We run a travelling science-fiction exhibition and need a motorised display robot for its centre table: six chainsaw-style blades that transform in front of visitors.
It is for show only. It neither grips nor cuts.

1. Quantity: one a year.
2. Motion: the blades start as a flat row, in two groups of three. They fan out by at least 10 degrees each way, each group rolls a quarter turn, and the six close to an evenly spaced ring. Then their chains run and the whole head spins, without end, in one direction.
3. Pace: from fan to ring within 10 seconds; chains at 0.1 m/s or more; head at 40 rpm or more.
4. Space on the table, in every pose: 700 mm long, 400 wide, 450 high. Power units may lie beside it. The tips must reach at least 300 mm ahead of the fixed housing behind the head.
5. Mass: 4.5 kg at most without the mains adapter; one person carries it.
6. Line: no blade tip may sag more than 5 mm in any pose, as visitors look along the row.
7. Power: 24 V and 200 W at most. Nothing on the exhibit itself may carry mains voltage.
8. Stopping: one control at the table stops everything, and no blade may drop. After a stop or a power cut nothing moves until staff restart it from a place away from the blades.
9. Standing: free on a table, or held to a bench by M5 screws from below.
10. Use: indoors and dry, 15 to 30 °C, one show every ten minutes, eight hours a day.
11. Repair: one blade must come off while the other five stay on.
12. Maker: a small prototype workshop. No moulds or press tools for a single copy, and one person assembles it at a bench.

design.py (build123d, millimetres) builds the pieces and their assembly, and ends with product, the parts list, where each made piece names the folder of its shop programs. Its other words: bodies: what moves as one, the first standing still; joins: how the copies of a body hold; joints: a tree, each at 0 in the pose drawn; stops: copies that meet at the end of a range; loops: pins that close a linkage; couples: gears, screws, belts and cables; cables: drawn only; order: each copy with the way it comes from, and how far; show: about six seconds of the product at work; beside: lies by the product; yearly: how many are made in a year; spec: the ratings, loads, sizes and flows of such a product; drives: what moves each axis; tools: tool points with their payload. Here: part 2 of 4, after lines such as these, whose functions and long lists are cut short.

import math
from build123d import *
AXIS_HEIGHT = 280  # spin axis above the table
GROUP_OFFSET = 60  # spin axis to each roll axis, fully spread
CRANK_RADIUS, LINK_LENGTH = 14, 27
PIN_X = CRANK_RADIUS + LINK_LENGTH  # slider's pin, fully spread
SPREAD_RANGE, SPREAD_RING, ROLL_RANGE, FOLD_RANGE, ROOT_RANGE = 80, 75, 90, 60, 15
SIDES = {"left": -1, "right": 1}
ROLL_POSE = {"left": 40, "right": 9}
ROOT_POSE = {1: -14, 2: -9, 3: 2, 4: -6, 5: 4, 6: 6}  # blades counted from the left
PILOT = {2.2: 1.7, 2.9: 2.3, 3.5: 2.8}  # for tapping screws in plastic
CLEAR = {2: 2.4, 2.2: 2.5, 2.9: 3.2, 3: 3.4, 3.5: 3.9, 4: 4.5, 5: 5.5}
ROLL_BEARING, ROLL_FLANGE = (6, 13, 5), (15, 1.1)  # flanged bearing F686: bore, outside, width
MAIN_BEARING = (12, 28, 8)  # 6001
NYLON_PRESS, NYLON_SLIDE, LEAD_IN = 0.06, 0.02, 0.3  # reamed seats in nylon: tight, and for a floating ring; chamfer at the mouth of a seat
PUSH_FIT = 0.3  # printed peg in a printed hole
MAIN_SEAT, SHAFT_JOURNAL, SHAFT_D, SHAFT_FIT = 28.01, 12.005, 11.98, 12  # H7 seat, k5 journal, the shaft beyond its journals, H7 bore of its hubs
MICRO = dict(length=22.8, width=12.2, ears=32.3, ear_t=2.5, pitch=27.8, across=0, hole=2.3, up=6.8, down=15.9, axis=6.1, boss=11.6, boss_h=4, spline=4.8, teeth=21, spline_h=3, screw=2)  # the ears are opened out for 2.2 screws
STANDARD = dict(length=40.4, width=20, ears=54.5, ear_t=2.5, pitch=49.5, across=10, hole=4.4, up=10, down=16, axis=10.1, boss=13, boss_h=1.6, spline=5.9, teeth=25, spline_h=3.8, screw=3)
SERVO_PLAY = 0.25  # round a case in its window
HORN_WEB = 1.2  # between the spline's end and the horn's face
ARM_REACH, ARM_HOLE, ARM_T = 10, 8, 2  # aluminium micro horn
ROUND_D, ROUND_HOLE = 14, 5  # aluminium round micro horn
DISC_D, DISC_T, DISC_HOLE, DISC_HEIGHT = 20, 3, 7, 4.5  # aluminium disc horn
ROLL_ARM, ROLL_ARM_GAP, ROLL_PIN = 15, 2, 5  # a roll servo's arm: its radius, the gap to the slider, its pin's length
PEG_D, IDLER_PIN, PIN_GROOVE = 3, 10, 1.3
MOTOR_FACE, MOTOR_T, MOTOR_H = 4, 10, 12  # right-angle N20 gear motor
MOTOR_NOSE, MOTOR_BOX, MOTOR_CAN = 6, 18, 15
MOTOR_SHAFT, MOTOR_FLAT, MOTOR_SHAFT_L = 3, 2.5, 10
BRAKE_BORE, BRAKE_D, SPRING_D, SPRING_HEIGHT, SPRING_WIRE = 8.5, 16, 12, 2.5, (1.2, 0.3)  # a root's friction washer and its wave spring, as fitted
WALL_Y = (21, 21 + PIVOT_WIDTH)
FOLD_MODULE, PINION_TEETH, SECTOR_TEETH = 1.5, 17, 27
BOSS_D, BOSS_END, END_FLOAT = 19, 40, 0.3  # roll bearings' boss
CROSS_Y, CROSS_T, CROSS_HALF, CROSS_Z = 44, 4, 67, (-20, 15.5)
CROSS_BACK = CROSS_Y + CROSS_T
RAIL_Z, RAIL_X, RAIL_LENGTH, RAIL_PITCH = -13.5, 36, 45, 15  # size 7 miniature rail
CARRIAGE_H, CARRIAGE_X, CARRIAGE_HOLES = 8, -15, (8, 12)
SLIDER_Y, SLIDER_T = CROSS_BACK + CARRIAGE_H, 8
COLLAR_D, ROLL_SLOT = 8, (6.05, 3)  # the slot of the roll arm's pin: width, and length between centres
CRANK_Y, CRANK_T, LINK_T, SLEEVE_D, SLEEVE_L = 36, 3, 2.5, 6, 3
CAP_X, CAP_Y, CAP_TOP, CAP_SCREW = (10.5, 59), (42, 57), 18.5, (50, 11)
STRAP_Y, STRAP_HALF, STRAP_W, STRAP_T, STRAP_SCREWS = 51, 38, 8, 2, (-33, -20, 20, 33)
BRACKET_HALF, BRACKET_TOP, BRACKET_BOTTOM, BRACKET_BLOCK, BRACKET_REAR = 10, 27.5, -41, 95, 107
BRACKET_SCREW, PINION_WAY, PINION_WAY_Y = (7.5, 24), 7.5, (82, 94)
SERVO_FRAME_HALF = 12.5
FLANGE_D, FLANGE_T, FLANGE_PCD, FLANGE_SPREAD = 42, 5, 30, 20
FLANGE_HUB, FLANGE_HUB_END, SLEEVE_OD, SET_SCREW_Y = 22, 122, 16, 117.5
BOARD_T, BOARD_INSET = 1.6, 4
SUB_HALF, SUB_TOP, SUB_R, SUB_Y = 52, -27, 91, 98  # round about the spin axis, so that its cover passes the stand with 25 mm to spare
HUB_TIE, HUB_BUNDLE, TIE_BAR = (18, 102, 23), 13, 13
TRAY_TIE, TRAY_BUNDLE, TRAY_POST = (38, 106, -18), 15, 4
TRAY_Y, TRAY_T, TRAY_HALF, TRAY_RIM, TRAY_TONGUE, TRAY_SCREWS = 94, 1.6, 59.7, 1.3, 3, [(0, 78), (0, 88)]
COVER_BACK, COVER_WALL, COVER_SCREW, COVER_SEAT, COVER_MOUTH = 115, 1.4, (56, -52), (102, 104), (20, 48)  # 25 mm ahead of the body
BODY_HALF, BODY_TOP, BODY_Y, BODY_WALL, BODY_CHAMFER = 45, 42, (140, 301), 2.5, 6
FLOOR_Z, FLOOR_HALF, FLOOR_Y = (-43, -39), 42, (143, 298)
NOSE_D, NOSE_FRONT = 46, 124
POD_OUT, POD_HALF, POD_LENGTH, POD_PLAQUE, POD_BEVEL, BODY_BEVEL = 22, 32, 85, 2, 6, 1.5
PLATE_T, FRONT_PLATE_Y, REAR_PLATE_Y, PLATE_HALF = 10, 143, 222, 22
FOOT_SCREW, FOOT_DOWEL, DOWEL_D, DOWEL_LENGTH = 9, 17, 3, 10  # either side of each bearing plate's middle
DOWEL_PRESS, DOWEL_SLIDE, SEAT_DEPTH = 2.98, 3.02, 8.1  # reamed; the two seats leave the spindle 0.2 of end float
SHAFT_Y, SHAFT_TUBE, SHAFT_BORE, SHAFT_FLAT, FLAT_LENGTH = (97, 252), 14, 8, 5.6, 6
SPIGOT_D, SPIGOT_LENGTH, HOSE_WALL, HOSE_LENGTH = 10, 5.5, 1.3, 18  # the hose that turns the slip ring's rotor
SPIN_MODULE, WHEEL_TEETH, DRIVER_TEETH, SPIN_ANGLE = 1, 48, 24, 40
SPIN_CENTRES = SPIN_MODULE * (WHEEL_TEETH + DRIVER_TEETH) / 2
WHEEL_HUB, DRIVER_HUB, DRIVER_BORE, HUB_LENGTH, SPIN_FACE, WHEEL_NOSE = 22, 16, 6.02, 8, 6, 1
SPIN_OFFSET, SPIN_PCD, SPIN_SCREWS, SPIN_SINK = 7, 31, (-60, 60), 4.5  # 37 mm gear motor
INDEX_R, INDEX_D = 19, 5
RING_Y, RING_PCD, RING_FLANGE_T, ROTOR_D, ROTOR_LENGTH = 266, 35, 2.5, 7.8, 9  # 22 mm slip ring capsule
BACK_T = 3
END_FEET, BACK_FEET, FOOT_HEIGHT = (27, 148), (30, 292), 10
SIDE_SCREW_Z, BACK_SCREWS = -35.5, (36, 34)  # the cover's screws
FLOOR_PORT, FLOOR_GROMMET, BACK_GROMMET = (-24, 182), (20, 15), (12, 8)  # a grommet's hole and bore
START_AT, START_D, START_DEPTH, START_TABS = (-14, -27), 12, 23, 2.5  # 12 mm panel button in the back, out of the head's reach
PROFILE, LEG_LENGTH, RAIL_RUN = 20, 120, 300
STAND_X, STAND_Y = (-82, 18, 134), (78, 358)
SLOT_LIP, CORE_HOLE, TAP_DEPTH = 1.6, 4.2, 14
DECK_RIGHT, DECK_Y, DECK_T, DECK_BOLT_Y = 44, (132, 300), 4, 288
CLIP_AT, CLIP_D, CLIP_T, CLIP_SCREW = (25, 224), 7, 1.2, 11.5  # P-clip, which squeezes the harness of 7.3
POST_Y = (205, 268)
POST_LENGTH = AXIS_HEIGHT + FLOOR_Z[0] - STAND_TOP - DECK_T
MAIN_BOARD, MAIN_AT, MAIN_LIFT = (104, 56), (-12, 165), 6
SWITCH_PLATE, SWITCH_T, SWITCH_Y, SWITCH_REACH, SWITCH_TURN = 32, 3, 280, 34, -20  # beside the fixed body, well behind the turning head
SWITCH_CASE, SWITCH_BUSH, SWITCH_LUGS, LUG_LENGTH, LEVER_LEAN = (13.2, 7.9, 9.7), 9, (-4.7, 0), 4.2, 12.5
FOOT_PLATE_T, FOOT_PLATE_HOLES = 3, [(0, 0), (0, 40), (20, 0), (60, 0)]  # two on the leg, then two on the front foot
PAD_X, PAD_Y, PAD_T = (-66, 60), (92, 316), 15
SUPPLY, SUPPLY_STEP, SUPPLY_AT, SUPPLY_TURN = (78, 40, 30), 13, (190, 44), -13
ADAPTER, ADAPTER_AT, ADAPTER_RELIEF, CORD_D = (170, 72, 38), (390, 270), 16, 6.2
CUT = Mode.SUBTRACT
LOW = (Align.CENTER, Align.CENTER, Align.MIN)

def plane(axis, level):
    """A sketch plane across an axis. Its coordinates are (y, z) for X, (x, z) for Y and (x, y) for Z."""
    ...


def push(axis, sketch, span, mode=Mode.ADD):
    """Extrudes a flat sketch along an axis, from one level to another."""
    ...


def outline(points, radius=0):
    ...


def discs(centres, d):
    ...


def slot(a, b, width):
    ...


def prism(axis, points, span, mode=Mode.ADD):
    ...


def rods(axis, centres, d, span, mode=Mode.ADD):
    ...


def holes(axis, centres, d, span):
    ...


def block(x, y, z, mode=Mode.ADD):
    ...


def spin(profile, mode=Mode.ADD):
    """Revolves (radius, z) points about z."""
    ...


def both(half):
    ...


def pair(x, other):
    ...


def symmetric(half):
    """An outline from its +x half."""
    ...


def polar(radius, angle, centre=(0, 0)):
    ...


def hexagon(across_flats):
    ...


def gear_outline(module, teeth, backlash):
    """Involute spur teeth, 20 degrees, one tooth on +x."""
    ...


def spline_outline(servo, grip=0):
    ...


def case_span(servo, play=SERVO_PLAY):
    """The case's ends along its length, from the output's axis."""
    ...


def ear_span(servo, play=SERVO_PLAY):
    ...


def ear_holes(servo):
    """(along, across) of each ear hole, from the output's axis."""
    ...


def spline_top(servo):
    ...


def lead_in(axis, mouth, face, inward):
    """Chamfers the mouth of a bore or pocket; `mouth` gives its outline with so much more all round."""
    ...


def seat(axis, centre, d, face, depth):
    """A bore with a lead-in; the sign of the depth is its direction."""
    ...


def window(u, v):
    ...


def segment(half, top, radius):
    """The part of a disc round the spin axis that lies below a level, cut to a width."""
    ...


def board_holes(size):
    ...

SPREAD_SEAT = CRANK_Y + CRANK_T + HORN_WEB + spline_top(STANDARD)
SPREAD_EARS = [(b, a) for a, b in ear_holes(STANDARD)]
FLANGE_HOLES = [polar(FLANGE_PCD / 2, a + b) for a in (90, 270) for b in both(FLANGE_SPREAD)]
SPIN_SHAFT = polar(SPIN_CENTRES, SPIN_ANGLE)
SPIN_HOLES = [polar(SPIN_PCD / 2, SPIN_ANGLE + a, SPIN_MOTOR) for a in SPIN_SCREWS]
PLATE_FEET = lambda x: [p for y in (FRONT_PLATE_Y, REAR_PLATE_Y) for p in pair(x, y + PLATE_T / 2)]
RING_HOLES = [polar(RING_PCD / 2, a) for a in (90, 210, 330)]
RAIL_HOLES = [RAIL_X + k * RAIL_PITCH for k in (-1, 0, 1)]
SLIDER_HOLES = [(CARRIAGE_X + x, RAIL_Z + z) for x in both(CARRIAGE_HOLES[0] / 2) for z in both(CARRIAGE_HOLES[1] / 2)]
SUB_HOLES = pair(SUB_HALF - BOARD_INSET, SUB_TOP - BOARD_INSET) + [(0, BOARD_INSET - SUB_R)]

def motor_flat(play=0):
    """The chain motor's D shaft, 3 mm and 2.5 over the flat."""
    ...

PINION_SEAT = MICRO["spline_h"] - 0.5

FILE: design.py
# ================================================================ hub; flat pieces are drawn in their sheet, x and y for the hub's x and z
def make_cross_plate():
    slot_x = (PIN_X - 18, GROUP_OFFSET)
    case = case_span(STANDARD)
    with BuildPart() as plate:
        with BuildSketch():
            add(outline(symmetric([(10, BRACKET_BOTTOM), (15, -33), (15, CROSS_Z[0]), (CROSS_HALF, CROSS_Z[0]), (CROSS_HALF, CROSS_Z[1]), (10, CROSS_Z[1]), (10, CAP_TOP - 0.2)]), 1))
            with Locations((0, sum(case) / 2)):
                Rectangle(STANDARD["width"] + 2 * SERVO_PLAY, case[1] - case[0], mode=CUT)
            for side in (-1, 1):
                add(slot((side * slot_x[0], 0), (side * slot_x[1], 0), COLLAR_D + 0.4), mode=CUT)
                add(discs([(side * x, RAIL_Z) for x in RAIL_HOLES], 2), mode=CUT)  # M2
            add(discs(SPREAD_EARS, CLEAR[3.5]), mode=CUT)
            add(discs(pair(*CAP_SCREW), CLEAR[3]), mode=CUT)
        extrude(amount=CROSS_T)
    return plate.part


ROLL_SLOT_ENDS = [(0, along - ROLL_ARM) for along in both(ROLL_SLOT[1] / 2)]


def make_slider(slotted=True):
    """The roll arm's pin pushes on the sides of a radial slot, so the servo needn't lie true to the roll shaft."""
    pin = (PIN_X - GROUP_OFFSET, 0)
    with BuildPart() as slider:
        with BuildSketch():
            add(outline([(-24, -23), (7, -23), (7, 7), (-24, 7)], 3))
            add(discs(SLIDER_HOLES, CLEAR[2]), mode=CUT)
            if slotted:
                add(slot(*ROLL_SLOT_ENDS, ROLL_SLOT[0]), mode=CUT)
            add(discs([pin], 3), mode=CUT)  # M3
            Circle(5 / 2, mode=CUT)  # M5
        extrude(amount=SLIDER_T)
    return slider.part


ROLL_JOURNAL, ROLL_COLLAR, ROLL_STUD, ROLL_TAP = BOSS_END - WALL_Y[0] + END_FLOAT, SLIDER_Y - BOSS_END, SLIDER_T - 0.3, 8
JOURNAL_D, TOMMY_Z, TOMMY_D, ROLL_RELIEF = ROLL_BEARING[0] - 0.02, 11, 2.5, (3.8, 1.5)


def make_roll_shaft():
    """Along z from the slider's face; its M5 stud points down."""
    r, end, (neck, relief) = JOURNAL_D / 2, ROLL_COLLAR + ROLL_JOURNAL, ROLL_RELIEF
    with BuildPart() as shaft:
        spin([(0, -ROLL_STUD), (2, -ROLL_STUD), (2.5, 0.5 - ROLL_STUD), (2.5, -relief), (neck / 2, -relief), (neck / 2, 0), (COLLAR_D / 2, 0), (COLLAR_D / 2, ROLL_COLLAR), (r, ROLL_COLLAR), (r, end - 0.4), (r - 0.4, end), (0, end)])
        holes("Z", [(0, 0)], 3, (end - ROLL_TAP, end))  # M3
        holes("Z", [(0, 0)], 2.5, (end - ROLL_TAP - 2, end))
        holes("X", [(0, TOMMY_Z)], TOMMY_D, both(COLLAR_D))  # for a tommy bar
    return shaft.part


def make_crank():
    with BuildPart() as crank:
        with BuildSketch():
            SlotCenterToCenter(2 * CRANK_RADIUS, 10)
            Circle(12)
            Circle(3.25, mode=CUT)  # over the horn's screw
            add(discs([(0, v) for v in both(DISC_HOLE)], CLEAR[3]), mode=CUT)
            add(discs(pair(CRANK_RADIUS, 0), 3), mode=CUT)  # M3
        extrude(amount=CRANK_T)
    return crank.part


def make_spread_link():
    with BuildPart() as link:
        with BuildSketch():
            add(slot((0, 0), (LINK_LENGTH, 0), 12))
            add(discs([(0, 0), (LINK_LENGTH, 0)], SLEEVE_D + 0.25), mode=CUT)
        extrude(amount=LINK_T)
    return link.part


def make_strap():
    with BuildPart() as strap:
        with BuildSketch():
            SlotOverall(2 * STRAP_HALF, STRAP_W)
            add(discs([(x, 0) for x in STRAP_SCREWS], CLEAR[3]), mode=CUT)
            Circle(CLEAR[2.2] / 2, mode=CUT)
        extrude(amount=STRAP_T)
    return strap.part


def beam_cap():
    block(CAP_X, CAP_Y, (CROSS_Z[1], CAP_TOP))
    block((CAP_X[0] + 4, CAP_X[1]), (CROSS_BACK, CAP_Y[1]), (7.5, CROSS_Z[1]))
    for x in STRAP_SCREWS[2:]:
        seat("Z", (x, STRAP_Y), 4, CAP_TOP, -5.5)  # M3 insert
    holes("Y", [CAP_SCREW], PILOT[2.9], (CROSS_BACK, CAP_Y[1]))
    for x in range(40, 58, 3):
        block((x, x + 1), CAP_Y, (CAP_TOP - 0.5, CAP_TOP), CUT)  # ribbed top


def make_right_cap():
    with BuildPart() as cap:
        beam_cap()
    return cap.part


def make_left_cap():
    with BuildPart() as cap:
        beam_cap()
        mirror(about=Plane.YZ, mode=Mode.REPLACE)
    return cap.part


def make_hub_bracket():
    """A frame open at both sides: the spread servo goes in from the front until its ears seat, and the wires leave the shaft upward."""
    width, case_end = both(BRACKET_HALF), SPREAD_SEAT + STANDARD["down"] + 0.5
    with BuildPart() as bracket:
        prism("X", [(SPREAD_SEAT, BRACKET_BOTTOM), (SPREAD_SEAT, CAP_TOP), (59, CAP_TOP), (59, BRACKET_TOP), (BRACKET_BLOCK, BRACKET_TOP), (BRACKET_BLOCK, BRACKET_TOP + 2), (BRACKET_REAR, BRACKET_TOP + 2),
                    (BRACKET_REAR, -21), (TRAY_Y, -21), (TRAY_Y, BRACKET_BOTTOM)], width)
        block(both(BRACKET_HALF + 1), (59, 66), (CAP_TOP, BRACKET_TOP + 1))  # front bar
        block(width, (SPREAD_SEAT, case_end), case_span(STANDARD), CUT)
        lead_in("Y", window(width, case_span(STANDARD)), SPREAD_SEAT, 1)
        prism("X", [(66, 10), (66, 19), (72, 22.5), (BRACKET_BLOCK, 22.5), (BRACKET_BLOCK, -7), (case_end, -7), (case_end, 10)], width, CUT)
        block(both(4), (66, BRACKET_BLOCK), (10, BRACKET_TOP), CUT)  # window
        holes("Y", pair(*BRACKET_SCREW), PILOT[2.2], (59, 68))
        for side in (-1, 1):
            first, last = PINION_WAY_Y
            prism("Z", [(side * BRACKET_HALF, first - 3), (side * PINION_WAY, first), (side * PINION_WAY, last), (side * BRACKET_HALF, last + 1)], (10, BRACKET_TOP), CUT)  # the inner fold pinions roll past
            block((side * 6.5, side * BRACKET_HALF), (68, TRAY_Y), (BRACKET_BOTTOM, case_span(STANDARD)[0]), CUT)  # clears the folded carriers
            ends = [HUB_TIE[2] + z for z in both(4)]  # a handle for the leads' tie
            rods("Z", [(side * TIE_BAR, HUB_TIE[1])], PEG_D, ends)
            rods("X", [(HUB_TIE[1], z) for z in ends], PEG_D + 1, (side * BRACKET_HALF, side * (TIE_BAR + 2)))
        holes("Y", SPREAD_EARS, PILOT[3.5], (SPREAD_SEAT, SPREAD_SEAT + 9))
        seat("Y", (0, 0), MAIN_BEARING[0] + 0.2, BRACKET_REAR, BRACKET_BLOCK - BRACKET_REAR)
        for centre in FLANGE_HOLES:
            seat("Y", centre, 5, BRACKET_REAR, -9)  # M4 insert
        holes("Z", TRAY_SCREWS, PILOT[2.9], (BRACKET_BOTTOM, BRACKET_BOTTOM + 8))
    return bracket.part


def make_servo_frame():
    """It fits round the spread servo's case, between the ears and the cross plate; four screws clamp them all to the bracket."""
    span, case = (CROSS_BACK, SPREAD_SEAT - STANDARD["ear_t"]), window(both(STANDARD["width"] / 2 + SERVO_PLAY), case_span(STANDARD))
    with BuildPart() as frame:
        prism("Y", symmetric([(BRACKET_HALF, BRACKET_BOTTOM), (SERVO_FRAME_HALF, -33), (SERVO_FRAME_HALF, 11), (BRACKET_HALF, CROSS_Z[1]), (BRACKET_HALF, CAP_TOP)]), span)
        push("Y", case(0), span, CUT)
        lead_in("Y", case, span[1], -1)
        holes("Y", SPREAD_EARS, CLEAR[3.5], span)
        holes("Z", [(0, STRAP_Y)], PILOT[2.2], (CAP_TOP - 7, CAP_TOP))
    return frame.part


tray_outline = lambda more=0: segment(TRAY_HALF + more, SUB_TOP + TRAY_RIM + more, SUB_R + TRAY_RIM + more)


def make_board_tray():
    """The board lies on a rim, a spine and two ribs. Its tongue is screwed under the bracket, so that it comes off with the board."""
    floor = TRAY_Y + TRAY_T
    with BuildPart() as tray:
        push("Y", tray_outline(), (TRAY_Y, SUB_Y))
        push("Y", segment(SUB_HALF - 1, SUB_TOP - 1, SUB_R - 1), (floor, SUB_Y), CUT)
        block(both(5), (floor, SUB_Y), (SUB_TOP, -SUB_R))
        for x in both(40):  # between two columns of plugs
            block((x - 1, x + 1), (floor, SUB_Y), (SUB_TOP, -math.sqrt(SUB_R ** 2 - x ** 2)))
        for x in (13, 19, 25, 31):
            for side in (-1, 1):
                push("Y", slot((side * x, -34), (side * x, -76), 3), (TRAY_Y, floor), CUT)  # vents
        rods("Y", SUB_HOLES, 7, (floor, SUB_Y))
        holes("Y", SUB_HOLES, PILOT[2.9], (TRAY_Y, SUB_Y))
        rods("Y", pair(*COVER_SCREW), 7, (SUB_Y, COVER_SEAT[0]))
        holes("Y", pair(*COVER_SCREW), PILOT[2.9], (TRAY_Y, COVER_SEAT[0]))
        tongue = (BRACKET_BOTTOM - TRAY_TONGUE, BRACKET_BOTTOM)
        block(both(5), (TRAY_SCREWS[0][1] - 5, TRAY_Y), tongue)
        holes("Z", TRAY_SCREWS, CLEAR[2.9], tongue)
        for x in both(TRAY_TIE[0]):  # an eye for the tie round each group's leads
            post, foot, top = [(x, TRAY_TIE[1] - (TRAY_BUNDLE - TRAY_POST) / 2)], TRAY_TIE[2] - 2.5, TRAY_TIE[2] + 2.5
            block((x - 3, x + 3), (TRAY_Y, SUB_Y - 1), (SUB_TOP, top))
            block((x - 3, x + 3), (TRAY_Y, post[0][1]), (SUB_TOP + TRAY_RIM, foot))
            rods("Z", post, TRAY_POST, (SUB_TOP + TRAY_RIM, top))
            push("Z", slot(post[0], (x, TRAY_Y + TRAY_POST / 2), TRAY_POST), (top, top + 1.5))
    return tray.part


def make_board_cover():
    """Its skirt fits round the tray. It goes on from behind when the plugs are in; the leads lie in two mouths."""
    inside = COVER_BACK - COVER_WALL
    with BuildPart() as cover:
        push("Y", tray_outline(PUSH_FIT + COVER_WALL), (TRAY_Y, COVER_BACK))
        fillet(cover.edges().group_by(Axis.Y)[-1], COVER_WALL)
        push("Y", tray_outline(PUSH_FIT), (TRAY_Y, inside), CUT)
        lead_in("Y", lambda more: tray_outline(PUSH_FIT + more), TRAY_Y, 1)
        rods("Y", pair(*COVER_SCREW), 9, (COVER_SEAT[0], inside))
        holes("Y", pair(*COVER_SCREW), CLEAR[2.9], COVER_SEAT)
        holes("Y", pair(*COVER_SCREW), 6.2, (COVER_SEAT[1], COVER_BACK))
        for side in (-1, 1):
            block([side * x for x in COVER_MOUTH], (TRAY_Y, inside), (SUB_TOP, 0), CUT)
            for x in (3, 9, 15):
                push("Y", slot((side * x, -34), (side * x, -76), 3), (inside, COVER_BACK), CUT)  # vents over the step-down modules
    return cover.part


FLANGE_PROFILE = [(FLANGE_D / 2, 0), (FLANGE_D / 2, FLANGE_T), (FLANGE_HUB / 2, FLANGE_T), (FLANGE_HUB / 2, FLANGE_HUB_END - BRACKET_REAR), (SLEEVE_OD / 2, FLANGE_HUB_END - BRACKET_REAR), (SLEEVE_OD / 2, FRONT_PLATE_Y + PLATE_T - MAIN_BEARING[2] - BRACKET_REAR)]


def bored(profile, d):
    """A turned profile closed by a bore with a lead-in at each end."""
    r, low, high = d / 2, profile[0][1], profile[-1][1]
    return profile + [(r + LEAD_IN, high), (r, high - LEAD_IN), (r, low + LEAD_IN), (r + LEAD_IN, low)]


def make_hub_flange():
    with BuildPart() as flange:
        spin(bored(FLANGE_PROFILE, SHAFT_FIT))
        holes("Z", FLANGE_HOLES, CLEAR[4], (0, FLANGE_T))
        holes("X", [(0, SET_SCREW_Y - BRACKET_REAR)], 4, (0, FLANGE_HUB))  # M4 set screws
        holes("Y", [(0, SET_SCREW_Y - BRACKET_REAR)], 4, (-FLANGE_HUB, 0))
    return flange.part


def circuit_board(shape, screws):
    with BuildPart() as board:
        with BuildSketch():
            add(shape)
            add(discs(screws, 3.2), mode=CUT)
        extrude(amount=BOARD_T)
    return board.part


def make_sub_board():
    return circuit_board(segment(SUB_HALF, SUB_TOP, SUB_R), SUB_HOLES)


def make_main_board():
    return circuit_board(Rectangle(*MAIN_BOARD), board_holes(MAIN_BOARD))


# ================================================================ rear body
SHAFT_LENGTH = SHAFT_Y[1] - SHAFT_Y[0]
SHOULDERS = (FRONT_PLATE_Y + PLATE_T - SHAFT_Y[0], REAR_PLATE_Y - SHAFT_Y[0])
SPIGOT_Z = SHAFT_LENGTH - SPIGOT_LENGTH
# Each end, from its tip to the shoulder: a bearing slides up to its journal, and is pressed only over its own width
SHAFT_ENDS = [[(SHAFT_D / 2 - LEAD_IN, tip), (SHAFT_D / 2, tip + way * 0.8), (SHAFT_D / 2, z - way * (MAIN_BEARING[2] + 0.5)), (SHAFT_JOURNAL / 2, z - way * MAIN_BEARING[2]), (SHAFT_JOURNAL / 2, z)]
              for tip, z, way in ((0, SHOULDERS[0], 1), (SPIGOT_Z, SHOULDERS[1], -1))]
SPIGOT = [(SPIGOT_D / 2 - 0.4, SHAFT_LENGTH), (SPIGOT_D / 2, SHAFT_LENGTH - 1.5), (SPIGOT_D / 2, SPIGOT_Z)]
SHAFT_PROFILE = SHAFT_ENDS[0] + [(SHAFT_TUBE / 2, z) for z in SHOULDERS] + (SPIGOT + SHAFT_ENDS[1])[::-1]
GEAR_SCREW_Z = (WHEEL_NOSE + HUB_LENGTH) / 2
SHAFT_FLATS = {"+Y": [SET_SCREW_Y - SHAFT_Y[0], REAR_PLATE_Y + PLATE_T + GEAR_SCREW_Z - SHAFT_Y[0]], "-X": [SET_SCREW_Y - SHAFT_Y[0]]}  # under the set screws: the way that they face, and where along the shaft


def make_main_shaft():
    with BuildPart() as shaft:
        spin(SHAFT_PROFILE + [(SHAFT_BORE / 2, SHAFT_LENGTH), (SHAFT_BORE / 2, 0)])
        for z in SHAFT_FLATS["+Y"]:
            block(both(SHAFT_D), (SHAFT_FLAT, SHAFT_D), (z - FLAT_LENGTH / 2, z + FLAT_LENGTH / 2), CUT)
        for z in SHAFT_FLATS["-X"]:
            block((-SHAFT_D, -SHAFT_FLAT), both(SHAFT_D), (z - FLAT_LENGTH / 2, z + FLAT_LENGTH / 2), CUT)
    return shaft.part


FRONT_OUTLINE = [(-PLATE_HALF, FLOOR_Z[1]), (PLATE_HALF, FLOOR_Z[1]), (PLATE_HALF, 12), (12, PLATE_HALF), (-12, PLATE_HALF), (-PLATE_HALF, 12)]
REAR_OUTLINE = [(-PLATE_HALF, FLOOR_Z[1]), (PLATE_HALF, FLOOR_Z[1]), (FLOOR_HALF, 6), (FLOOR_HALF, 18), (25, 39), (12, 39), (-PLATE_HALF, 16)]
SEAT_SHOULDER, FOOT_TAP, FOOT_DRILL, DOWEL_DEPTH, MOTOR_SLOT, MOTOR_HEAD = 24, 10, 12.5, 8, 12.05, 6.5
DOWEL_TRAVEL, DOWEL_SLOT_DEPTH = 0.5, 7  # the second dowel's slot: its room each way along the foot, and its depth
DOWEL_SLOT_ENDS = [(FOOT_DOWEL + x, PLATE_T / 2) for x in both(DOWEL_TRAVEL)]


def bearing_plate(shape):
    """Lying with its bearing seat upward. Two dowels line it up on the floor plate: one in a hole places it, and one in a slot squares it."""
    prism("Z", shape, (0, PLATE_T))
    top, r = PLATE_T, MAIN_SEAT / 2
    spin([(0, 0), (SEAT_SHOULDER / 2, 0), (SEAT_SHOULDER / 2, top - SEAT_DEPTH), (r, top - SEAT_DEPTH), (r, top - LEAD_IN), (r + LEAD_IN, top), (0, top)], CUT)
    holes("Y", pair(FOOT_SCREW, PLATE_T / 2), 4, (FLOOR_Z[1], FLOOR_Z[1] + FOOT_TAP))  # M4
    holes("Y", pair(FOOT_SCREW, PLATE_T / 2), 3.3, (FLOOR_Z[1], FLOOR_Z[1] + FOOT_DRILL))
    seat("Y", (-FOOT_DOWEL, PLATE_T / 2), DOWEL_SLIDE, FLOOR_Z[1], DOWEL_DEPTH)
    mouth = lambda more: slot(*DOWEL_SLOT_ENDS, DOWEL_SLIDE + 2 * more)
    push("Y", mouth(0), (FLOOR_Z[1], FLOOR_Z[1] + DOWEL_SLOT_DEPTH), CUT)
    lead_in("Y", mouth, FLOOR_Z[1], 1)


def make_front_bearing_plate():
    with BuildPart() as plate:
        bearing_plate(FRONT_OUTLINE)
    return plate.part


def make_rear_bearing_plate():
    """The spin motor's boss sits at the end of an open slot: it lifts out with the spindle in place."""
    with BuildPart() as plate:
        bearing_plate(REAR_OUTLINE)
        push("Z", slot(SPIN_SHAFT, polar(2 * SPIN_CENTRES, SPIN_ANGLE), MOTOR_SLOT), (0, PLATE_T), CUT)
        holes("Z", SPIN_HOLES, CLEAR[3], (0, PLATE_T))
        holes("Z", SPIN_HOLES, MOTOR_HEAD, (0, SPIN_SINK))
        holes("Z", [(0, INDEX_R)], INDEX_D + 0.1, (0, PLATE_T))
    return plate.part


GEAR_LENGTH = HUB_LENGTH + SPIN_FACE
WHEEL_PROFILE = [(SLEEVE_OD / 2, MAIN_BEARING[2] - PLATE_T), (SLEEVE_OD / 2, WHEEL_NOSE), (WHEEL_HUB / 2, WHEEL_NOSE), (WHEEL_HUB / 2, HUB_LENGTH), (SPIN_MODULE * (WHEEL_TEETH + 2) / 2, HUB_LENGTH), (SPIN_MODULE * (WHEEL_TEETH + 2) / 2, GEAR_LENGTH)]
DRIVER_PROFILE = [(DRIVER_HUB / 2, WHEEL_NOSE), (DRIVER_HUB / 2, HUB_LENGTH), (SPIN_MODULE * (DRIVER_TEETH + 2) / 2, HUB_LENGTH), (SPIN_MODULE * (DRIVER_TEETH + 2) / 2, GEAR_LENGTH)]
SPIN_BACKLASH, MAGNET_D, MAGNET_T = 0.08, 4, 2
WHEEL_TURN = 180 - SPIN_ANGLE + 180 / WHEEL_TEETH  # a gap faces the pinion
MAGNET_AT, WHEEL_SCREW, DRIVER_SCREW = polar(INDEX_R, 90 - WHEEL_TURN), 270 - WHEEL_TURN, 270  # the set screws' directions


def radial(angle):
    """On a gear's axis, its z along the set screw."""
    return Pos(0, 0, GEAR_SCREW_Z) * Rot(0, 0, angle) * Rot(0, 90, 0)


def spur_gear(profile, teeth, bore, screw, angle):
    spin(profile[:-2] + [(0, HUB_LENGTH), (0, profile[0][1])])
    push("Z", gear_outline(SPIN_MODULE, teeth, SPIN_BACKLASH), (HUB_LENGTH, GEAR_LENGTH))
    spin(bored([(0, profile[0][1]), (0, GEAR_LENGTH)], bore), CUT)
    with Locations(radial(angle)):
        Cylinder(screw / 2, WHEEL_HUB, align=LOW, mode=CUT)


def make_spin_wheel():
    with BuildPart() as wheel:
        spur_gear(WHEEL_PROFILE, WHEEL_TEETH, SHAFT_FIT, 4, WHEEL_SCREW)
        holes("Z", [MAGNET_AT], MAGNET_D + 0.1, (HUB_LENGTH, GEAR_LENGTH))
    return wheel.part


def make_spin_pinion():
    with BuildPart() as pinion:
        spur_gear(DRIVER_PROFILE, DRIVER_TEETH, DRIVER_BORE, 3, DRIVER_SCREW)
    return pinion.part

def make_floor_plate():
    with BuildPart() as plate:
        with BuildSketch():
            with Locations((0, sum(FLOOR_Y) / 2)):
                RectangleRounded(2 * FLOOR_HALF, FLOOR_Y[1] - FLOOR_Y[0], 2)
            add(discs(PLATE_FEET(FOOT_SCREW), CLEAR[4]), mode=CUT)
            add(discs(PLATE_FEET(FOOT_DOWEL), DOWEL_PRESS), mode=CUT)
            add(discs([(0, y) for y in POST_Y], CLEAR[5]), mode=CUT)
            add(discs(pair(*END_FEET) + pair(*BACK_FEET), CLEAR[3]), mode=CUT)
            add(discs([FLOOR_PORT], FLOOR_GROMMET[0]), mode=CUT)
        extrude(amount=FLOOR_Z[1] - FLOOR_Z[0])
    return plate.part


def body_section(inset):
    x, top, c = BODY_HALF - inset, BODY_TOP - inset, BODY_CHAMFER - 0.6 * inset
    return symmetric([(x, FLOOR_Z[0]), (x, top - c), (x - c, top)])


def make_body_cover():
    """An open channel, which lifts off with the head in place."""
    inside = BODY_HALF - BODY_WALL
    with BuildPart() as cover:
        prism("Y", body_section(0), BODY_Y)
        prism("Y", body_section(BODY_WALL), BODY_Y, CUT)
        prism("X", [(BODY_Y[0], BODY_TOP - BODY_BEVEL), (BODY_Y[0] + BODY_BEVEL, BODY_TOP), (BODY_Y[0], BODY_TOP)], both(BODY_HALF), CUT)  # bevelled brow
        for side in (-1, 1):
            block((side * (BACK_SCREWS[0] - 3.5), side * (BODY_HALF - 4)), (BODY_Y[1] - 12, BODY_Y[1]), (BACK_SCREWS[1] - 3.5, BODY_TOP - 2.2))
            holes("X", [(END_FEET[1], SIDE_SCREW_Z)], CLEAR[2.9], (side * inside, side * BODY_HALF))
        holes("Y", pair(*BACK_SCREWS), PILOT[2.9], (BODY_Y[1] - 9, BODY_Y[1]))
    return cover.part


def make_body_front():
    """The front wall, with a cup round the hub's sleeve and two feet on the floor plate."""
    r, bore, wall, inside = NOSE_D / 2, SLEEVE_OD / 2 + 1, (BODY_Y[0], BODY_Y[0] + BODY_WALL), BODY_HALF - BODY_WALL
    foot = (FLOOR_Z[1], FLOOR_Z[1] + FOOT_HEIGHT)
    with BuildPart() as front:
        prism("Y", body_section(BODY_WALL + PUSH_FIT), wall)
        revolve(outline([(bore, wall[0]), (r, wall[0]), (r, NOSE_FRONT + 1), (r - 1, NOSE_FRONT), (r - 3, NOSE_FRONT), (r - 3, NOSE_FRONT + 3), (bore, wall[0] - 2)]), Axis.Y)
        holes("Y", [(0, 0)], 2 * bore, wall)
        prism("X", [(NOSE_FRONT + 1, r - 2), (wall[0], r - 2), (wall[0], bore + 3), (NOSE_FRONT + 1, r - 8)], both(1.5))  # rib in the top of the cup
        for side in (-1, 1):
            block((side * (PLATE_HALF + 1), side * inside), (wall[1], END_FEET[1] + 4), foot)
            holes("X", [(END_FEET[1], SIDE_SCREW_Z)], PILOT[2.9], (side * (inside - 8), side * inside))
        holes("Z", pair(*END_FEET), PILOT[2.9], foot)
    return front.part


def make_side_pod():
    """A stepped fairing on each side of the body; x outward from the wall, y from its own front."""
    section = lambda inset: [(0, inset - POD_HALF), (POD_OUT - 8, inset - POD_HALF), (POD_OUT - 3 - inset, 5 - POD_HALF + inset), (POD_OUT - 3 - inset, POD_HALF - 5 - inset), (POD_OUT - 8, POD_HALF - inset), (0, POD_HALF - inset)]
    with BuildPart() as pod:
        prism("Y", section(0), (0, POD_LENGTH))
        rods("X", [(16, 0)], 26, (POD_OUT - 3, POD_OUT))  # round cap
        for y in (40, 54, 68):
            block((POD_OUT - 3, POD_OUT - 1), (y, y + 8), both(20))  # ribs
        block((3, POD_OUT - 7), (-POD_PLAQUE, 0), both(14))  # front plaque
        for z in (-1, 1):  # bevelled shoulders
            prism("X", [(0, z * (POD_HALF - POD_BEVEL)), (POD_BEVEL, z * POD_HALF), (0, z * POD_HALF)], (0, POD_OUT), CUT)
        prism("Y", section(2), (POD_BEVEL + 1, POD_LENGTH - 2), CUT)
        block((0, POD_OUT - 5), (2, POD_BEVEL + 1), both(POD_HALF - POD_BEVEL - 1), CUT)
    return pod.part


def make_body_back():
    ledge = RING_Y + RING_FLANGE_T
    with BuildPart() as back:
        prism("Y", body_section(0), (BODY_Y[1], BODY_Y[1] + BACK_T))
        rods("Y", RING_HOLES, 9, (ledge, BODY_Y[1]))
        for x in both(BACK_FEET[0]):
            block((x - 5, x + 5), (BACK_FEET[1] - 5, BODY_Y[1]), (FLOOR_Z[1], FLOOR_Z[1] + FOOT_HEIGHT))
        holes("Y", RING_HOLES, PILOT[3.5], (ledge, ledge + 9))
        holes("Z", pair(*BACK_FEET), PILOT[2.9], (FLOOR_Z[1], FLOOR_Z[1] + FOOT_HEIGHT))
        holes("Y", pair(*BACK_SCREWS), CLEAR[2.9], (BODY_Y[1], BODY_Y[1] + BACK_T))
        holes("Y", [(0, 0)], BACK_GROMMET[0], (BODY_Y[1], BODY_Y[1] + BACK_T))  # the slip ring's wires
        holes("Y", [START_AT], START_D + 0.3, (BODY_Y[1], BODY_Y[1] + BACK_T))
        for x in (-28, -22, 22, 28):
            push("Y", slot((x, 4), (x, 24), 3), (BODY_Y[1], BODY_Y[1] + BACK_T), CUT)  # vents
    return back.part


# ================================================================ stand
def profile_outline():
    """The outside of the 20 x 20 profile with four 6 mm slots."""
    h, lip = PROFILE / 2, PROFILE / 2 - SLOT_LIP
    quarter = [(h, 1 - h), (h, -3.1), (lip, -3.1), (lip, -5.5), (6.6, -5.5), (3.9, -2.8), (3.9, 2.8), (6.6, 5.5), (lip, 5.5), (lip, 3.1), (h, 3.1), (h, h - 1)]
    points = []
    for _ in range(4):
        points += quarter
        quarter = [(-y, x) for x, y in quarter]
    return points


def profile(length, cross_holes=(), tapped=()):
    """Along z from 0; cross holes run along y, and tapped ends take M5."""
    with BuildPart() as bar:
        prism("Z", profile_outline(), (0, length))
        holes("Z", [(0, 0)], CORE_HOLE, (0, length))
        if cross_holes:
            holes("Y", [(0, z) for z in cross_holes], CLEAR[5], both(PROFILE))
        for end in tapped:
            holes("Z", [(0, 0)], 5, (end, end - TAP_DEPTH if end else TAP_DEPTH))
    return bar.part


BAR_LENGTH = STAND_X[2] - STAND_X[0] + PROFILE
end_holes = lambda length: (PROFILE / 2, length - PROFILE / 2)


def make_leg():
    return profile(LEG_LENGTH, tapped=[0, LEG_LENGTH])  # the thread in its foot takes a bolt through the bench


def make_post():
    return profile(POST_LENGTH, tapped=[0, POST_LENGTH])


def make_cross_bar():
    return profile(BAR_LENGTH, end_holes(BAR_LENGTH))


def make_stand_rail():
    return profile(RAIL_RUN, end_holes(RAIL_RUN))


DECK_HOLES = [(x, y) for x in STAND_X[:2] for y in (POST_Y[0], DECK_BOLT_Y)]
MAIN_HOLES = [(MAIN_AT[0] + x, MAIN_AT[1] + y) for x, y in board_holes(MAIN_BOARD)]


def make_deck():
    with BuildPart() as deck:
        with BuildSketch():
            add(outline([(STAND_X[0] + 12, DECK_Y[0]), (DECK_RIGHT, DECK_Y[0]), (DECK_RIGHT, DECK_Y[1]), (STAND_X[0] - 9, DECK_Y[1]), (STAND_X[0] - 9, POST_Y[0] - 12)], 4))
            add(discs(DECK_HOLES + [(0, y) for y in POST_Y], CLEAR[5]), mode=CUT)
            add(discs(MAIN_HOLES, 3), mode=CUT)  # M3
            add(discs([(CLIP_AT[0] + CLIP_SCREW, CLIP_AT[1])], 4), mode=CUT)  # M4
        extrude(amount=DECK_T)
    return deck.part


def make_switch_plate():
    """Its origin is the bolt under the right rail."""
    half = SWITCH_PLATE / 2
    with BuildPart() as plate:
        with BuildSketch():
            add(outline([(7, -7), (7, 7), (-10, half), (-SWITCH_REACH - half, half), (-SWITCH_REACH - half, -half), (-10, -half)], 1.5))
            Circle(CLEAR[5] / 2, mode=CUT)
            add(discs([(-SWITCH_REACH, 0)], 6.2), mode=CUT)
            add(discs([(-SWITCH_REACH - half + 4, y) for y in both(half - 4)], 2.5), mode=CUT)
        extrude(amount=SWITCH_T)
    return plate.part


def make_foot_plate():
    """Holds a front foot to its leg. Its origin is on the leg's slot, level with the foot's; x runs forward and y up."""
    with BuildPart() as plate:
        with BuildSketch():
            add(outline([(-8, -8), (68, -8), (68, 8), (8, 48), (-8, 48)], 2))
            add(discs(FOOT_PLATE_HOLES, CLEAR[5]), mode=CUT)
        extrude(amount=FOOT_PLATE_T)
    return plate.part


def make_pad():
    with BuildPart() as pad:
        with BuildSketch():
            RectangleRounded(PAD_X[1] - PAD_X[0], PAD_Y[1] - PAD_Y[0], 4)
        extrude(amount=PAD_T)
    return pad.part


# ================================================================ bought units
def servo_case(servo):
    s, ends = servo, case_span(servo, 0)
    with BuildPart() as case:
        block(ends, both(s["width"] / 2), (-s["down"], s["up"]))
        fillet(case.edges().filter_by(Axis.Z), s["width"] * 0.05)
        block(ear_span(s, 0), both(s["width"] / 2), (0, s["ear_t"]))
        holes("Z", ear_holes(s), s["hole"], (0, s["ear_t"]))
        top = s["up"] + s["boss_h"]
        rods("Z", [(0, 0)], s["boss"], (s["up"], top))
        rods("Z", [(-s["boss"] * 0.55, 0)], s["boss"] / 2, (s["up"], top))
        holes("Z", [(0, 0)], s["spline"] + 0.1, (top - 2, top))
    return case.part


def servo_output(servo):
    top = spline_top(servo)
    with BuildPart() as output:
        rods("Z", [(0, 0)], servo["spline"], (top - servo["spline_h"] - 2, top - servo["spline_h"] + 0.4))
        push("Z", spline_outline(servo), (top - servo["spline_h"], top))
        holes("Z", [(0, 0)], servo["screw"], (top - servo["spline_h"] - 1.5, top))
    return output.part


def make_micro_servo_case():
    return servo_case(MICRO)


def make_micro_servo_output():
    return servo_output(MICRO)


def make_standard_servo_case():
    return servo_case(STANDARD)


def make_standard_servo_output():
    return servo_output(STANDARD)


ARM_HOLES = [polar(ARM_HOLE, a) for a in (-90, 0, 90)]


def make_arm_horn():
    """Its face on z = 0, the hub below."""
    depth = PINION_SEAT + HORN_WEB
    with BuildPart() as horn:
        rods("Z", [(0, 0)], 7.2, (-depth, 0))
        for angle in (-90, 0, 90):
            push("Z", slot((0, 0), polar(ARM_REACH - 2, angle), 4), (-ARM_T, 0))
        holes("Z", ARM_HOLES, 2, (-ARM_T, 0))
        push("Z", spline_outline(MICRO), (-depth, -HORN_WEB), CUT)
        holes("Z", [(0, 0)], CLEAR[2], (-depth, 0))
    return horn.part


ROUND_HOLES = [polar(ROUND_HOLE, a) for a in (0, 90, 180, 270)]


def make_round_horn():
    depth = PINION_SEAT + HORN_WEB
    with BuildPart() as horn:
        spin([(0, 0), (ROUND_D / 2, 0), (ROUND_D / 2, -ARM_T), (3.6, -ARM_T), (3.6, -depth), (0, -depth)])
        holes("Z", ROUND_HOLES, 2, (-ARM_T, 0))
        push("Z", spline_outline(MICRO), (-depth, -HORN_WEB), CUT)
        holes("Z", [(0, 0)], CLEAR[2], (-depth, 0))
    return horn.part


def make_roll_arm():
    with BuildPart() as arm:
        rods("Z", [(0, 0)], 9, (-DISC_HEIGHT, 0))
        push("Z", slot((0, 0), (ROLL_ARM, 0), 7), (-DISC_T, 0))
        holes("Z", [(ROLL_ARM, 0)], 3, (-DISC_T, 0))
        push("Z", spline_outline(STANDARD), (-DISC_HEIGHT, -HORN_WEB), CUT)
        holes("Z", [(0, 0)], CLEAR[3], (-DISC_HEIGHT, 0))
    return arm.part


DISC_HOLES = [polar(DISC_HOLE, a) for a in (0, 90, 180, 270)]


def make_disc_horn():
    with BuildPart() as horn:
        spin([(0, 0), (DISC_D / 2, 0), (DISC_D / 2, -DISC_T), (4.5, -DISC_T), (4.5, -DISC_HEIGHT), (0, -DISC_HEIGHT)])
        holes("Z", DISC_HOLES, 3, (-DISC_T, 0))
        push("Z", spline_outline(STANDARD, 0.04), (-DISC_HEIGHT, -HORN_WEB), CUT)
        holes("Z", [(0, 0)], CLEAR[3], (-DISC_HEIGHT, 0))
    return horn.part


def make_chain_motor():
    """Its output turns about x; the can points to +y."""
    across, box_end = (MOTOR_FACE, MOTOR_FACE + MOTOR_T), MOTOR_BOX - MOTOR_NOSE
    middle, can_end = MOTOR_FACE + MOTOR_T / 2, box_end + MOTOR_CAN
    with BuildPart() as motor:
        rods("Y", [(middle, 0)], MOTOR_H, (box_end, can_end))
        block(across, (box_end, can_end), both(MOTOR_H), Mode.INTERSECT)
        block(across, (-MOTOR_NOSE, box_end), both(MOTOR_H / 2))
        rods("Y", [(middle, 0)], 5, (can_end, can_end + 1))
        for z in both(4):
            block((middle - 0.9, middle + 0.9), (can_end, can_end + 2), (z - 0.2, z + 0.2))
        rods("X", [(0, 0)], 4.5, (MOTOR_FACE - 0.8, MOTOR_FACE))
        holes("X", [(0, 0)], MOTOR_SHAFT + 0.06, (MOTOR_FACE - 1, MOTOR_FACE + 6))
    return motor.part


def make_chain_motor_shaft():
    with BuildPart() as shaft:
        push("X", motor_flat(), (MOTOR_FACE - MOTOR_SHAFT_L, MOTOR_FACE - 1))
        rods("X", [(0, 0)], MOTOR_SHAFT, (MOTOR_FACE - 1, MOTOR_FACE + 5.9))
    return shaft.part


SPIN_THREADS = [polar(SPIN_PCD / 2, 30 + 60 * k, (0, -SPIN_OFFSET)) for k in range(6)]


def make_spin_motor():
    middle = [(0, -SPIN_OFFSET)]
    with BuildPart() as motor:
        rods("Z", middle, 37, (-24, 0))  # gearbox
        rods("Z", middle, 34.5, (-54.8, -24))
        rods("Z", middle, 14, (-67.8, -54.8))  # encoder's magnet
        rods("Z", middle, 32.5, (-58.9, -57.3))  # and its board
        block(both(7.5), (-SPIN_OFFSET - 14, -SPIN_OFFSET - 8), (-64.3, -57.3))
        rods("Z", [(0, 0)], 12, (0, 6))
        holes("Z", SPIN_THREADS, 3, (-3, 0))
        holes("Z", [(0, 0)], 6.06, (-6, 6))
    return motor.part


def make_spin_motor_shaft():
    with BuildPart() as shaft:
        rods("Z", [(0, 0)], 6, (-5.9, 21))
        block(both(3), (2.5, 3), (9, 21), CUT)
    return shaft.part


def rail_section(play):
    w, n, h = 3.5 + play, 2.9 + play, 4.8
    return symmetric([(w, -play), (w, 2.2), (n, 2.8), (n, 3.3), (w, 3.8), (w, h + play)])


RAIL_SEAT = 2.5  # under the screws' heads


def make_guide_rail():
    with BuildPart() as rail:
        prism("X", rail_section(0), both(RAIL_LENGTH / 2))
        holes("Z", [(x - RAIL_X, 0) for x in RAIL_HOLES], 2.4, (0, 5))
        holes("Z", [(x - RAIL_X, 0) for x in RAIL_HOLES], 4.2, (RAIL_SEAT, 5))
    return rail.part


CARRIAGE_THREADS = [(x - CARRIAGE_X, z - RAIL_Z) for x, z in SLIDER_HOLES]


def make_guide_carriage():
    with BuildPart() as carriage:
        block(both(6.75), both(8.5), (1.5, CARRIAGE_H))
        block(both(11.25), both(8.2), (1.5, CARRIAGE_H - 0.3))
        prism("X", rail_section(0.04), both(12), CUT)
        holes("Z", CARRIAGE_THREADS, 2, (CARRIAGE_H - 2.5, CARRIAGE_H))
    return carriage.part


def make_slip_ring_stator():
    with BuildPart() as stator:
        spin([(4, 0), (22.25, 0), (22.25, RING_FLANGE_T), (11, RING_FLANGE_T), (11, 28), (0, 28), (0, 6), (4, 6)])
        holes("Z", RING_HOLES, 4.5, (0, RING_FLANGE_T))
    return stator.part


def make_slip_ring_rotor():
    with BuildPart() as rotor:
        rods("Z", [(0, 0)], ROTOR_D, (-ROTOR_LENGTH, 5.9))
        chamfer(rotor.edges().sort_by(Axis.Z)[0], 0.6)
    return rotor.part


def make_ring_hose():
    """As stretched over the shaft's spigot and the slip ring's rotor, from the spigot's shoulder."""
    rotor = RING_Y - ROTOR_LENGTH - SHAFT_Y[0] - SPIGOT_Z
    inside = [(SPIGOT_D / 2 - 0.1, 0), (SPIGOT_D / 2 - 0.1, SPIGOT_LENGTH), (ROTOR_D / 2 - 0.1, rotor), (ROTOR_D / 2 - 0.1, HOSE_LENGTH)]
    with BuildPart() as hose:
        spin(inside + [(r + HOSE_WALL, z) for r, z in reversed(inside)])
    return hose.part


def make_index_sensor():
    with BuildPart() as sensor:
        spin([(0, 0), (INDEX_D / 2, 0), (INDEX_D / 2, 21.5), (INDEX_D / 2 - 0.5, 22), (0, 22)])
    return sensor.part


def make_status_lamp():
    with BuildPart() as lamp:
        block((-7, 0), both(7), (0, BOARD_T))
        rods("Z", [(-3.5, y) for y in both(3.5)], 3, (BOARD_T, 4))
        with Locations(*[(-3.5, y, 4) for y in both(3.5)]):
            Sphere(1.5)
    return lamp.part


def make_stop_switch():
    """Its case ends at z = 0, behind the panel."""
    length, width, depth = SWITCH_CASE
    with BuildPart() as switch:
        block(both(length / 2), both(width / 2), (-depth, 0))
        rods("Z", [(0, 0)], 6, (0, SWITCH_BUSH))
        with Locations(Location((0, 0, SWITCH_BUSH - 2), (0, -LEVER_LEAN, 0))):
            Cone(1, 1.5, 12.5, align=LOW)
        for x in SWITCH_LUGS:
            block((x - 0.4, x + 0.4), both(1), (-depth - LUG_LENGTH, -depth))
    return switch.part


def make_start_button():
    """Its head seats on z = 0."""
    with BuildPart() as button:
        spin([(0, 1.8), (4.5, 1.8), (4.5, 1.5), (6.2, 1.5), (7, 0.7), (7, 0), (START_D / 2, 0), (START_D / 2, -12), (5, -12), (5, 5 - START_DEPTH), (0, 5 - START_DEPTH)])
        for x in both(START_TABS):
            block((x - 0.25, x + 0.25), both(1.1), (-START_DEPTH, 5 - START_DEPTH))
    return button.part


def make_supply_case():
    """Perforated cover over the electronics; the terminals' end is +x."""
    length, width, height = SUPPLY
    edge = length / 2 - SUPPLY_STEP
    vents = lambda rows, first: [(4.5 - length / 2 + 5.4 * (k + row % 2 / 2), first + 4.9 * row) for row in range(rows) for k in range(11)]
    with BuildPart() as case:
        block((-length / 2, edge), both(width / 2), (0, height))
        block((0.8 - length / 2, edge - 0.8), both(width / 2 - 0.8), (0.8, height - 0.8), CUT)
        block((edge - 0.8, edge), both(width / 2 - 0.8), (0.8, 18), CUT)
        block(both(length / 2), both(width / 2), (0, 0.8))
        holes("Z", vents(7, -14.7), 3.8, (height - 1, height))
        holes("Y", vents(4, 11), 3.8, both(width))
    return case.part


SUPPLY_TERMINALS = [(SUPPLY[0] / 2 - 6, 7.4 * k) for k in range(-2, 3)]  # 0 V in, +24 V in, case, 0 V out, +12 V out


def make_supply_core():
    length, width, height = SUPPLY
    edge = length / 2 - SUPPLY_STEP
    with BuildPart() as core:
        block((2 - length / 2, edge - 2), both(width / 2 - 2), (0.8, height - 3))
        block((edge - 2, length / 2), both(width / 2 - 0.9), (0.8, 13))
        for k in range(6):
            y = 7.4 * (k - 2.5)
            block((edge + 1, length / 2), (y - 0.6, y + 0.6), (13, 19))
        rods("Z", SUPPLY_TERMINALS, 5, (13, 15))
    return core.part


def make_terminal_cover():
    length, width, _ = SUPPLY
    with BuildPart() as cover:
        block((length / 2 - SUPPLY_STEP, length / 2 + 1.2), both(width / 2 - 0.5), (16.6, 20.2))
        block((length / 2 - SUPPLY_STEP, length / 2), both(width / 2 - 0.9), (16.6, 19), CUT)
    return cover.part


def make_adapter():
    """A closed desk adapter, lying along x; both its cords leave by moulded bend reliefs."""
    length, width, height = ADAPTER
    with BuildPart() as adapter:
        Box(length, width, height, align=LOW)
        fillet(adapter.edges(), 4)
        for side, d in ((-1, 7), (1, 10)):
            rods("X", [(0, height / 2)], d, (side * length / 2, side * (length / 2 + ADAPTER_RELIEF)))
    return adapter.part


def make_mains_plug():
    """NEMA 5-15P, lying along x with its face at x = 0 and its cord toward -x."""
    with BuildPart() as plug:
        for x, size in ((-26, (13, 11)), (-5, (26, 27)), (0, (26, 27))):
            with BuildSketch(plane("X", x)):
                RectangleRounded(*size, 0.3 * size[0])
        loft(ruled=True)
        rods("X", [(0, 0)], 9, (-46, -26))  # bend relief
        for y in both(6.35):
            block((0, 17.5), (y - 0.76, y + 0.76), (2, 8.35))
        rods("X", [(0, -6.7)], 4.75, (0, 20.6))  # earth pin
    return plug.part


def make_power_socket():
    """In-line DC socket with its plug in it, lying along x."""
    with BuildPart() as socket:
        block((0, 14), both(7), (0, 12))
        rods("X", [(0, 6)], 11, (14, 26))
        rods("X", [(0, 6)], 9.5, (26, 46))
        rods("X", [(0, 6)], 6, (46, 56))
    return socket.part


def make_clip():
    """Crocodile clip in its boot, lying along x."""
    with BuildPart() as clip:
        revolve(outline([(0, 0), (0, 1.5), (8, 3.5), (16, 5), (24, 4.5), (34, 2.2), (34, 0)]), Axis.X)
    return clip.part


# ================================================================ standard parts
HEADS = {  # diameter and height by size
    "ISO4762": {2: (3.8, 2), 3: (5.5, 3), 4: (7, 4)},
    "ISO7380": {3: (5.7, 1.65), 4: (7.6, 2.2), 5: (9.5, 2.75)},
    "ISO7045": {2: (4, 1.6), 3: (5.6, 2.4)},
    "TAPPING": {2.2: (4.2, 1.83), 2.9: (5.5, 2.41), 3.5: (6.6, 2.9)},
}


def make_screw(kind, d, length):
    r, (head, high) = d / 2, HEADS[kind][d]
    tip = [(0.1 * d, -length), (r, 0.8 * d - length)] if kind == "TAPPING" else [(0.38 * d, -length), (r, 0.12 * d - length)]
    crown = {"ISO4762": [(1, 0.9), (0.92, 1)], "ISO7380": [(1, 0.15), (0.9, 0.4), (0.68, 0.76), (0.42, 1)]}.get(kind, [(1, 0.5), (0.85, 0.8), (0.6, 1)])
    with BuildPart() as screw:
        spin([(0, -length), *tip, (r, 0), (head / 2, 0), *[(a * head / 2, b * high) for a, b in crown], (0, high)])
        if kind in ("ISO4762", "ISO7380"):
            push("Z", hexagon(d * (0.78 if kind == "ISO4762" else 0.62)), (0.4 * high, high), CUT)
        else:
            block(both(0.27 * head), both(0.06 * head), (0.45 * high, high), CUT)
            block(both(0.06 * head), both(0.27 * head), (0.45 * high, high), CUT)
    return screw.part


def make_set_screw(d, length):
    with BuildPart() as screw:
        spin([(0, -length), (0.38 * d, -length), (d / 2, 0.12 * d - length), (d / 2, 0), (0, 0)])
        push("Z", hexagon(d / 2), (-0.4 * length, 0), CUT)
    return screw.part


def make_nut(d, across_flats, height, collar=0):
    with BuildPart() as nut:
        push("Z", hexagon(across_flats), (0, height))
        if collar:
            spin([(0, height), (2.6, height), (2.2, height + collar), (0, height + collar)])
        holes("Z", [(0, 0)], d, (0, height + collar))
    return nut.part


def make_ring(bore, outside, low, high):
    with BuildPart() as ring:
        spin([(bore / 2, low), (outside / 2, low), (outside / 2, high), (bore / 2, high)])
    return ring.part


def make_flanged_ring(bore, outside, width, flange, flange_t):
    with BuildPart() as ring:
        spin([(bore / 2, 0), (flange / 2, 0), (flange / 2, flange_t), (outside / 2, flange_t), (outside / 2, width), (bore / 2, width)])
    return ring.part


def make_grommet(hole, bore, panel):
    """Its flange lies on z = 0; a tapered lip holds it behind the panel."""
    r, flange = hole / 2, hole / 2 + 2
    with BuildPart() as grommet:
        spin([(bore / 2, 2), (flange - 0.8, 2), (flange, 1.2), (flange, 0), (r, 0), (r, -panel), (r + 0.8, -panel), (r - 0.5, -panel - 2.5), (bore / 2, -panel - 2.5)])
    return grommet.part


def make_wave_spring():
    """Three turns of flat wire, crest on crest; it is drawn 0.2 into the jaw, on which it presses."""
    turns, half_waves, steps, (wall, t) = 3, 5, 4, SPRING_WIRE
    layer = (SPRING_HEIGHT + 0.2) / turns
    crest = lambda k: k // half_waves * layer + (layer - t - 0.02) * (k % 2) + t / 2 + 0.01
    with BuildPart() as spring:
        for step in range((turns * half_waves - 1) * steps + 1):
            k, along = divmod(step / steps, 1)
            z = crest(k) + (crest(k + 1) - crest(k)) * (1 - math.cos(math.pi * along)) / 2
            with BuildSketch(Plane.XZ.rotated((0, 0, 360 * step / steps / half_waves))):
                with Locations(((BRAKE_BORE + SPRING_D) / 4, z)):
                    Rectangle(wall, t)
        loft()
    return spring.part


def make_p_clip():
    """The bundle runs along y, the legs toward +x."""
    centre, gap = (0, CLIP_D / 2 + CLIP_T), 0.2
    with BuildPart() as clip:
        rods("Y", [centre], CLIP_D + 2 * CLIP_T, both(5))
        block((0, CLIP_SCREW + 5), both(5), (0, 2 * CLIP_T + gap))
        block((0, CLIP_SCREW + 5), both(5), (CLIP_T, CLIP_T + gap), CUT)
        holes("Y", [centre], CLIP_D, both(5))
        holes("Z", [(CLIP_SCREW, 0)], 4.4, (0, 2 * CLIP_T + gap))
    return clip.part


def make_cable_tie(bundle):
    """Drawn round a bundle along z, its head toward +x and its tail cut off."""
    with BuildPart() as tie:
        rods("Z", [(0, 0)], bundle + 2, both(1.25))
        block((bundle / 2, bundle / 2 + 3.6), both(2.5), both(2.35))
        holes("Z", [(0, 0)], bundle, both(2.35))
    return tie.part


def make_slot_nut():
    """Its shoulders on z = 0, the slot along x."""
    with BuildPart() as nut:
        prism("X", symmetric([(4, -3.1), (5, -2.1), (5, 0), (2.9, 0), (2.9, 1.3)]), both(2.9))
        holes("Z", [(0, 0)], 5, (-4, 2))
    return nut.part


# ================================================================ places, in the order of assembly
X, Y, Z = Vector(1, 0, 0), Vector(0, 1, 0), Vector(0, 0, 1)
PLACES, BODIES, JOINS, JOINTS, STOPS, DRIVES, COUPLES, LOOPS, CABLES = {}, {"frame": []}, [], [], [], [], [], [], []


def at(x, y, z, up=Z, along=None):
    """A place whose own z is `up` and whose own x is `along`."""
    return Plane((x, y, z), x_dir=along or (Y if abs(up.X) > 0.9 else X), z_dir=up).location


def point(frame, *xyz):
    return [round(v, 3) for v in (frame * Pos(*xyz)).position]


def way(frame, direction):
    return [round(v, 5) for v in (frame * Pos(*direction)).position - frame.position]


def copy(piece, body, place):
    PLACES.setdefault(piece, []).append(place)
    name = f"{piece}-{len(PLACES[piece])}"
    BODIES.setdefault(body, []).append(name)
    return name


class Bench:
    """Steps of assembly. Places and directions are given in one frame; copies go to one body unless another is named."""

    def __init__(self, frame, body):
        self.frame, self.body, self.steps = frame, body, []

    def step(self, names, direction=None, travel=30, **more):
        self.steps.append({"put": names, **({"from": way(self.frame, direction), "travel": travel} if direction else {}), **more})

    def put(self, piece, place=Pos(), direction=None, travel=30, body=None, **more):
        name = copy(piece, body or self.body, self.frame * place)
        self.step([name], direction, travel, **more)
        return name

    def each(self, piece, places, travel=20, body=None):
        """Screws, nuts and the like, coming along their own z."""
        names = [copy(piece, body or self.body, self.frame * place) for place in places]
        self.step(names, Vector(way(places[0], Z)), travel)
        return names

    def unit(self, fixed, moving, place, direction, travel=30, bodies=(None, None), turn=0):
        names = [copy(fixed, bodies[0] or self.body, self.frame * place), copy(moving, bodies[1] or self.body, self.frame * place * Rot(0, 0, turn))]
        self.step(names, direction, travel)
        return names

    def bearing(self, kind, place, direction, seat, turning):
        outer, inner = self.unit(f"{kind} outer ring", f"{kind} inner ring", place, direction, 12, (None, turning))
        JOINS.append([outer, seat, "press"])
        return inner

    def inserts(self, piece, places, into):
        JOINS.extend([name, into, "press"] for name in self.each(piece, places, 10))  # knurled, and melted in with an iron

    def take(self, name, other, direction=None, travel=30, **more):
        self.steps.append({"group": name, "steps": other.steps})
        self.step(["@" + name], direction, travel, **more)


def hinge(name, on, moves, frame, centre, axis, span=None, **more):
    JOINTS.append({"name": name, "type": "hinge", "on": on, "moves": moves, "at": point(frame, *centre), "axis": way(frame, axis), **({"range": span} if span else {}), **more})


def drive(joint, by, rated, peak, speed):
    DRIVES.append({"joint": joint, "by": by, "rated": round(rated, 2), "peak": round(peak, 2), "speed": speed})


HUB = Pos(0, 0, AXIS_HEIGHT)
MICRO_STALL, ROOT_STALL, STANDARD_STALL, GEAR_EFFICIENCY = 0.34, 0.54, 1.2, 0.9  # N m at 6 V; a third of it is held for good
FOLD_RATIO, SPIN_RATIO = SECTOR_TEETH / PINION_TEETH, WHEEL_TEETH / DRIVER_TEETH
BLADES = {3 * k + 2 + step: (side, step) for k, side in enumerate(SIDES) for step in (-1, 0, 1)}
ROLLED = {f"roll {side}": ROLL_RANGE - ROLL_POSE[side] for side in SIDES}
STRAIGHT = {f"root {n}": -ROOT_POSE[n] for n in BLADES}
FANNED = {f"root {n}": 4 * (n - 3.5) - ROOT_POSE[n] for n in BLADES}
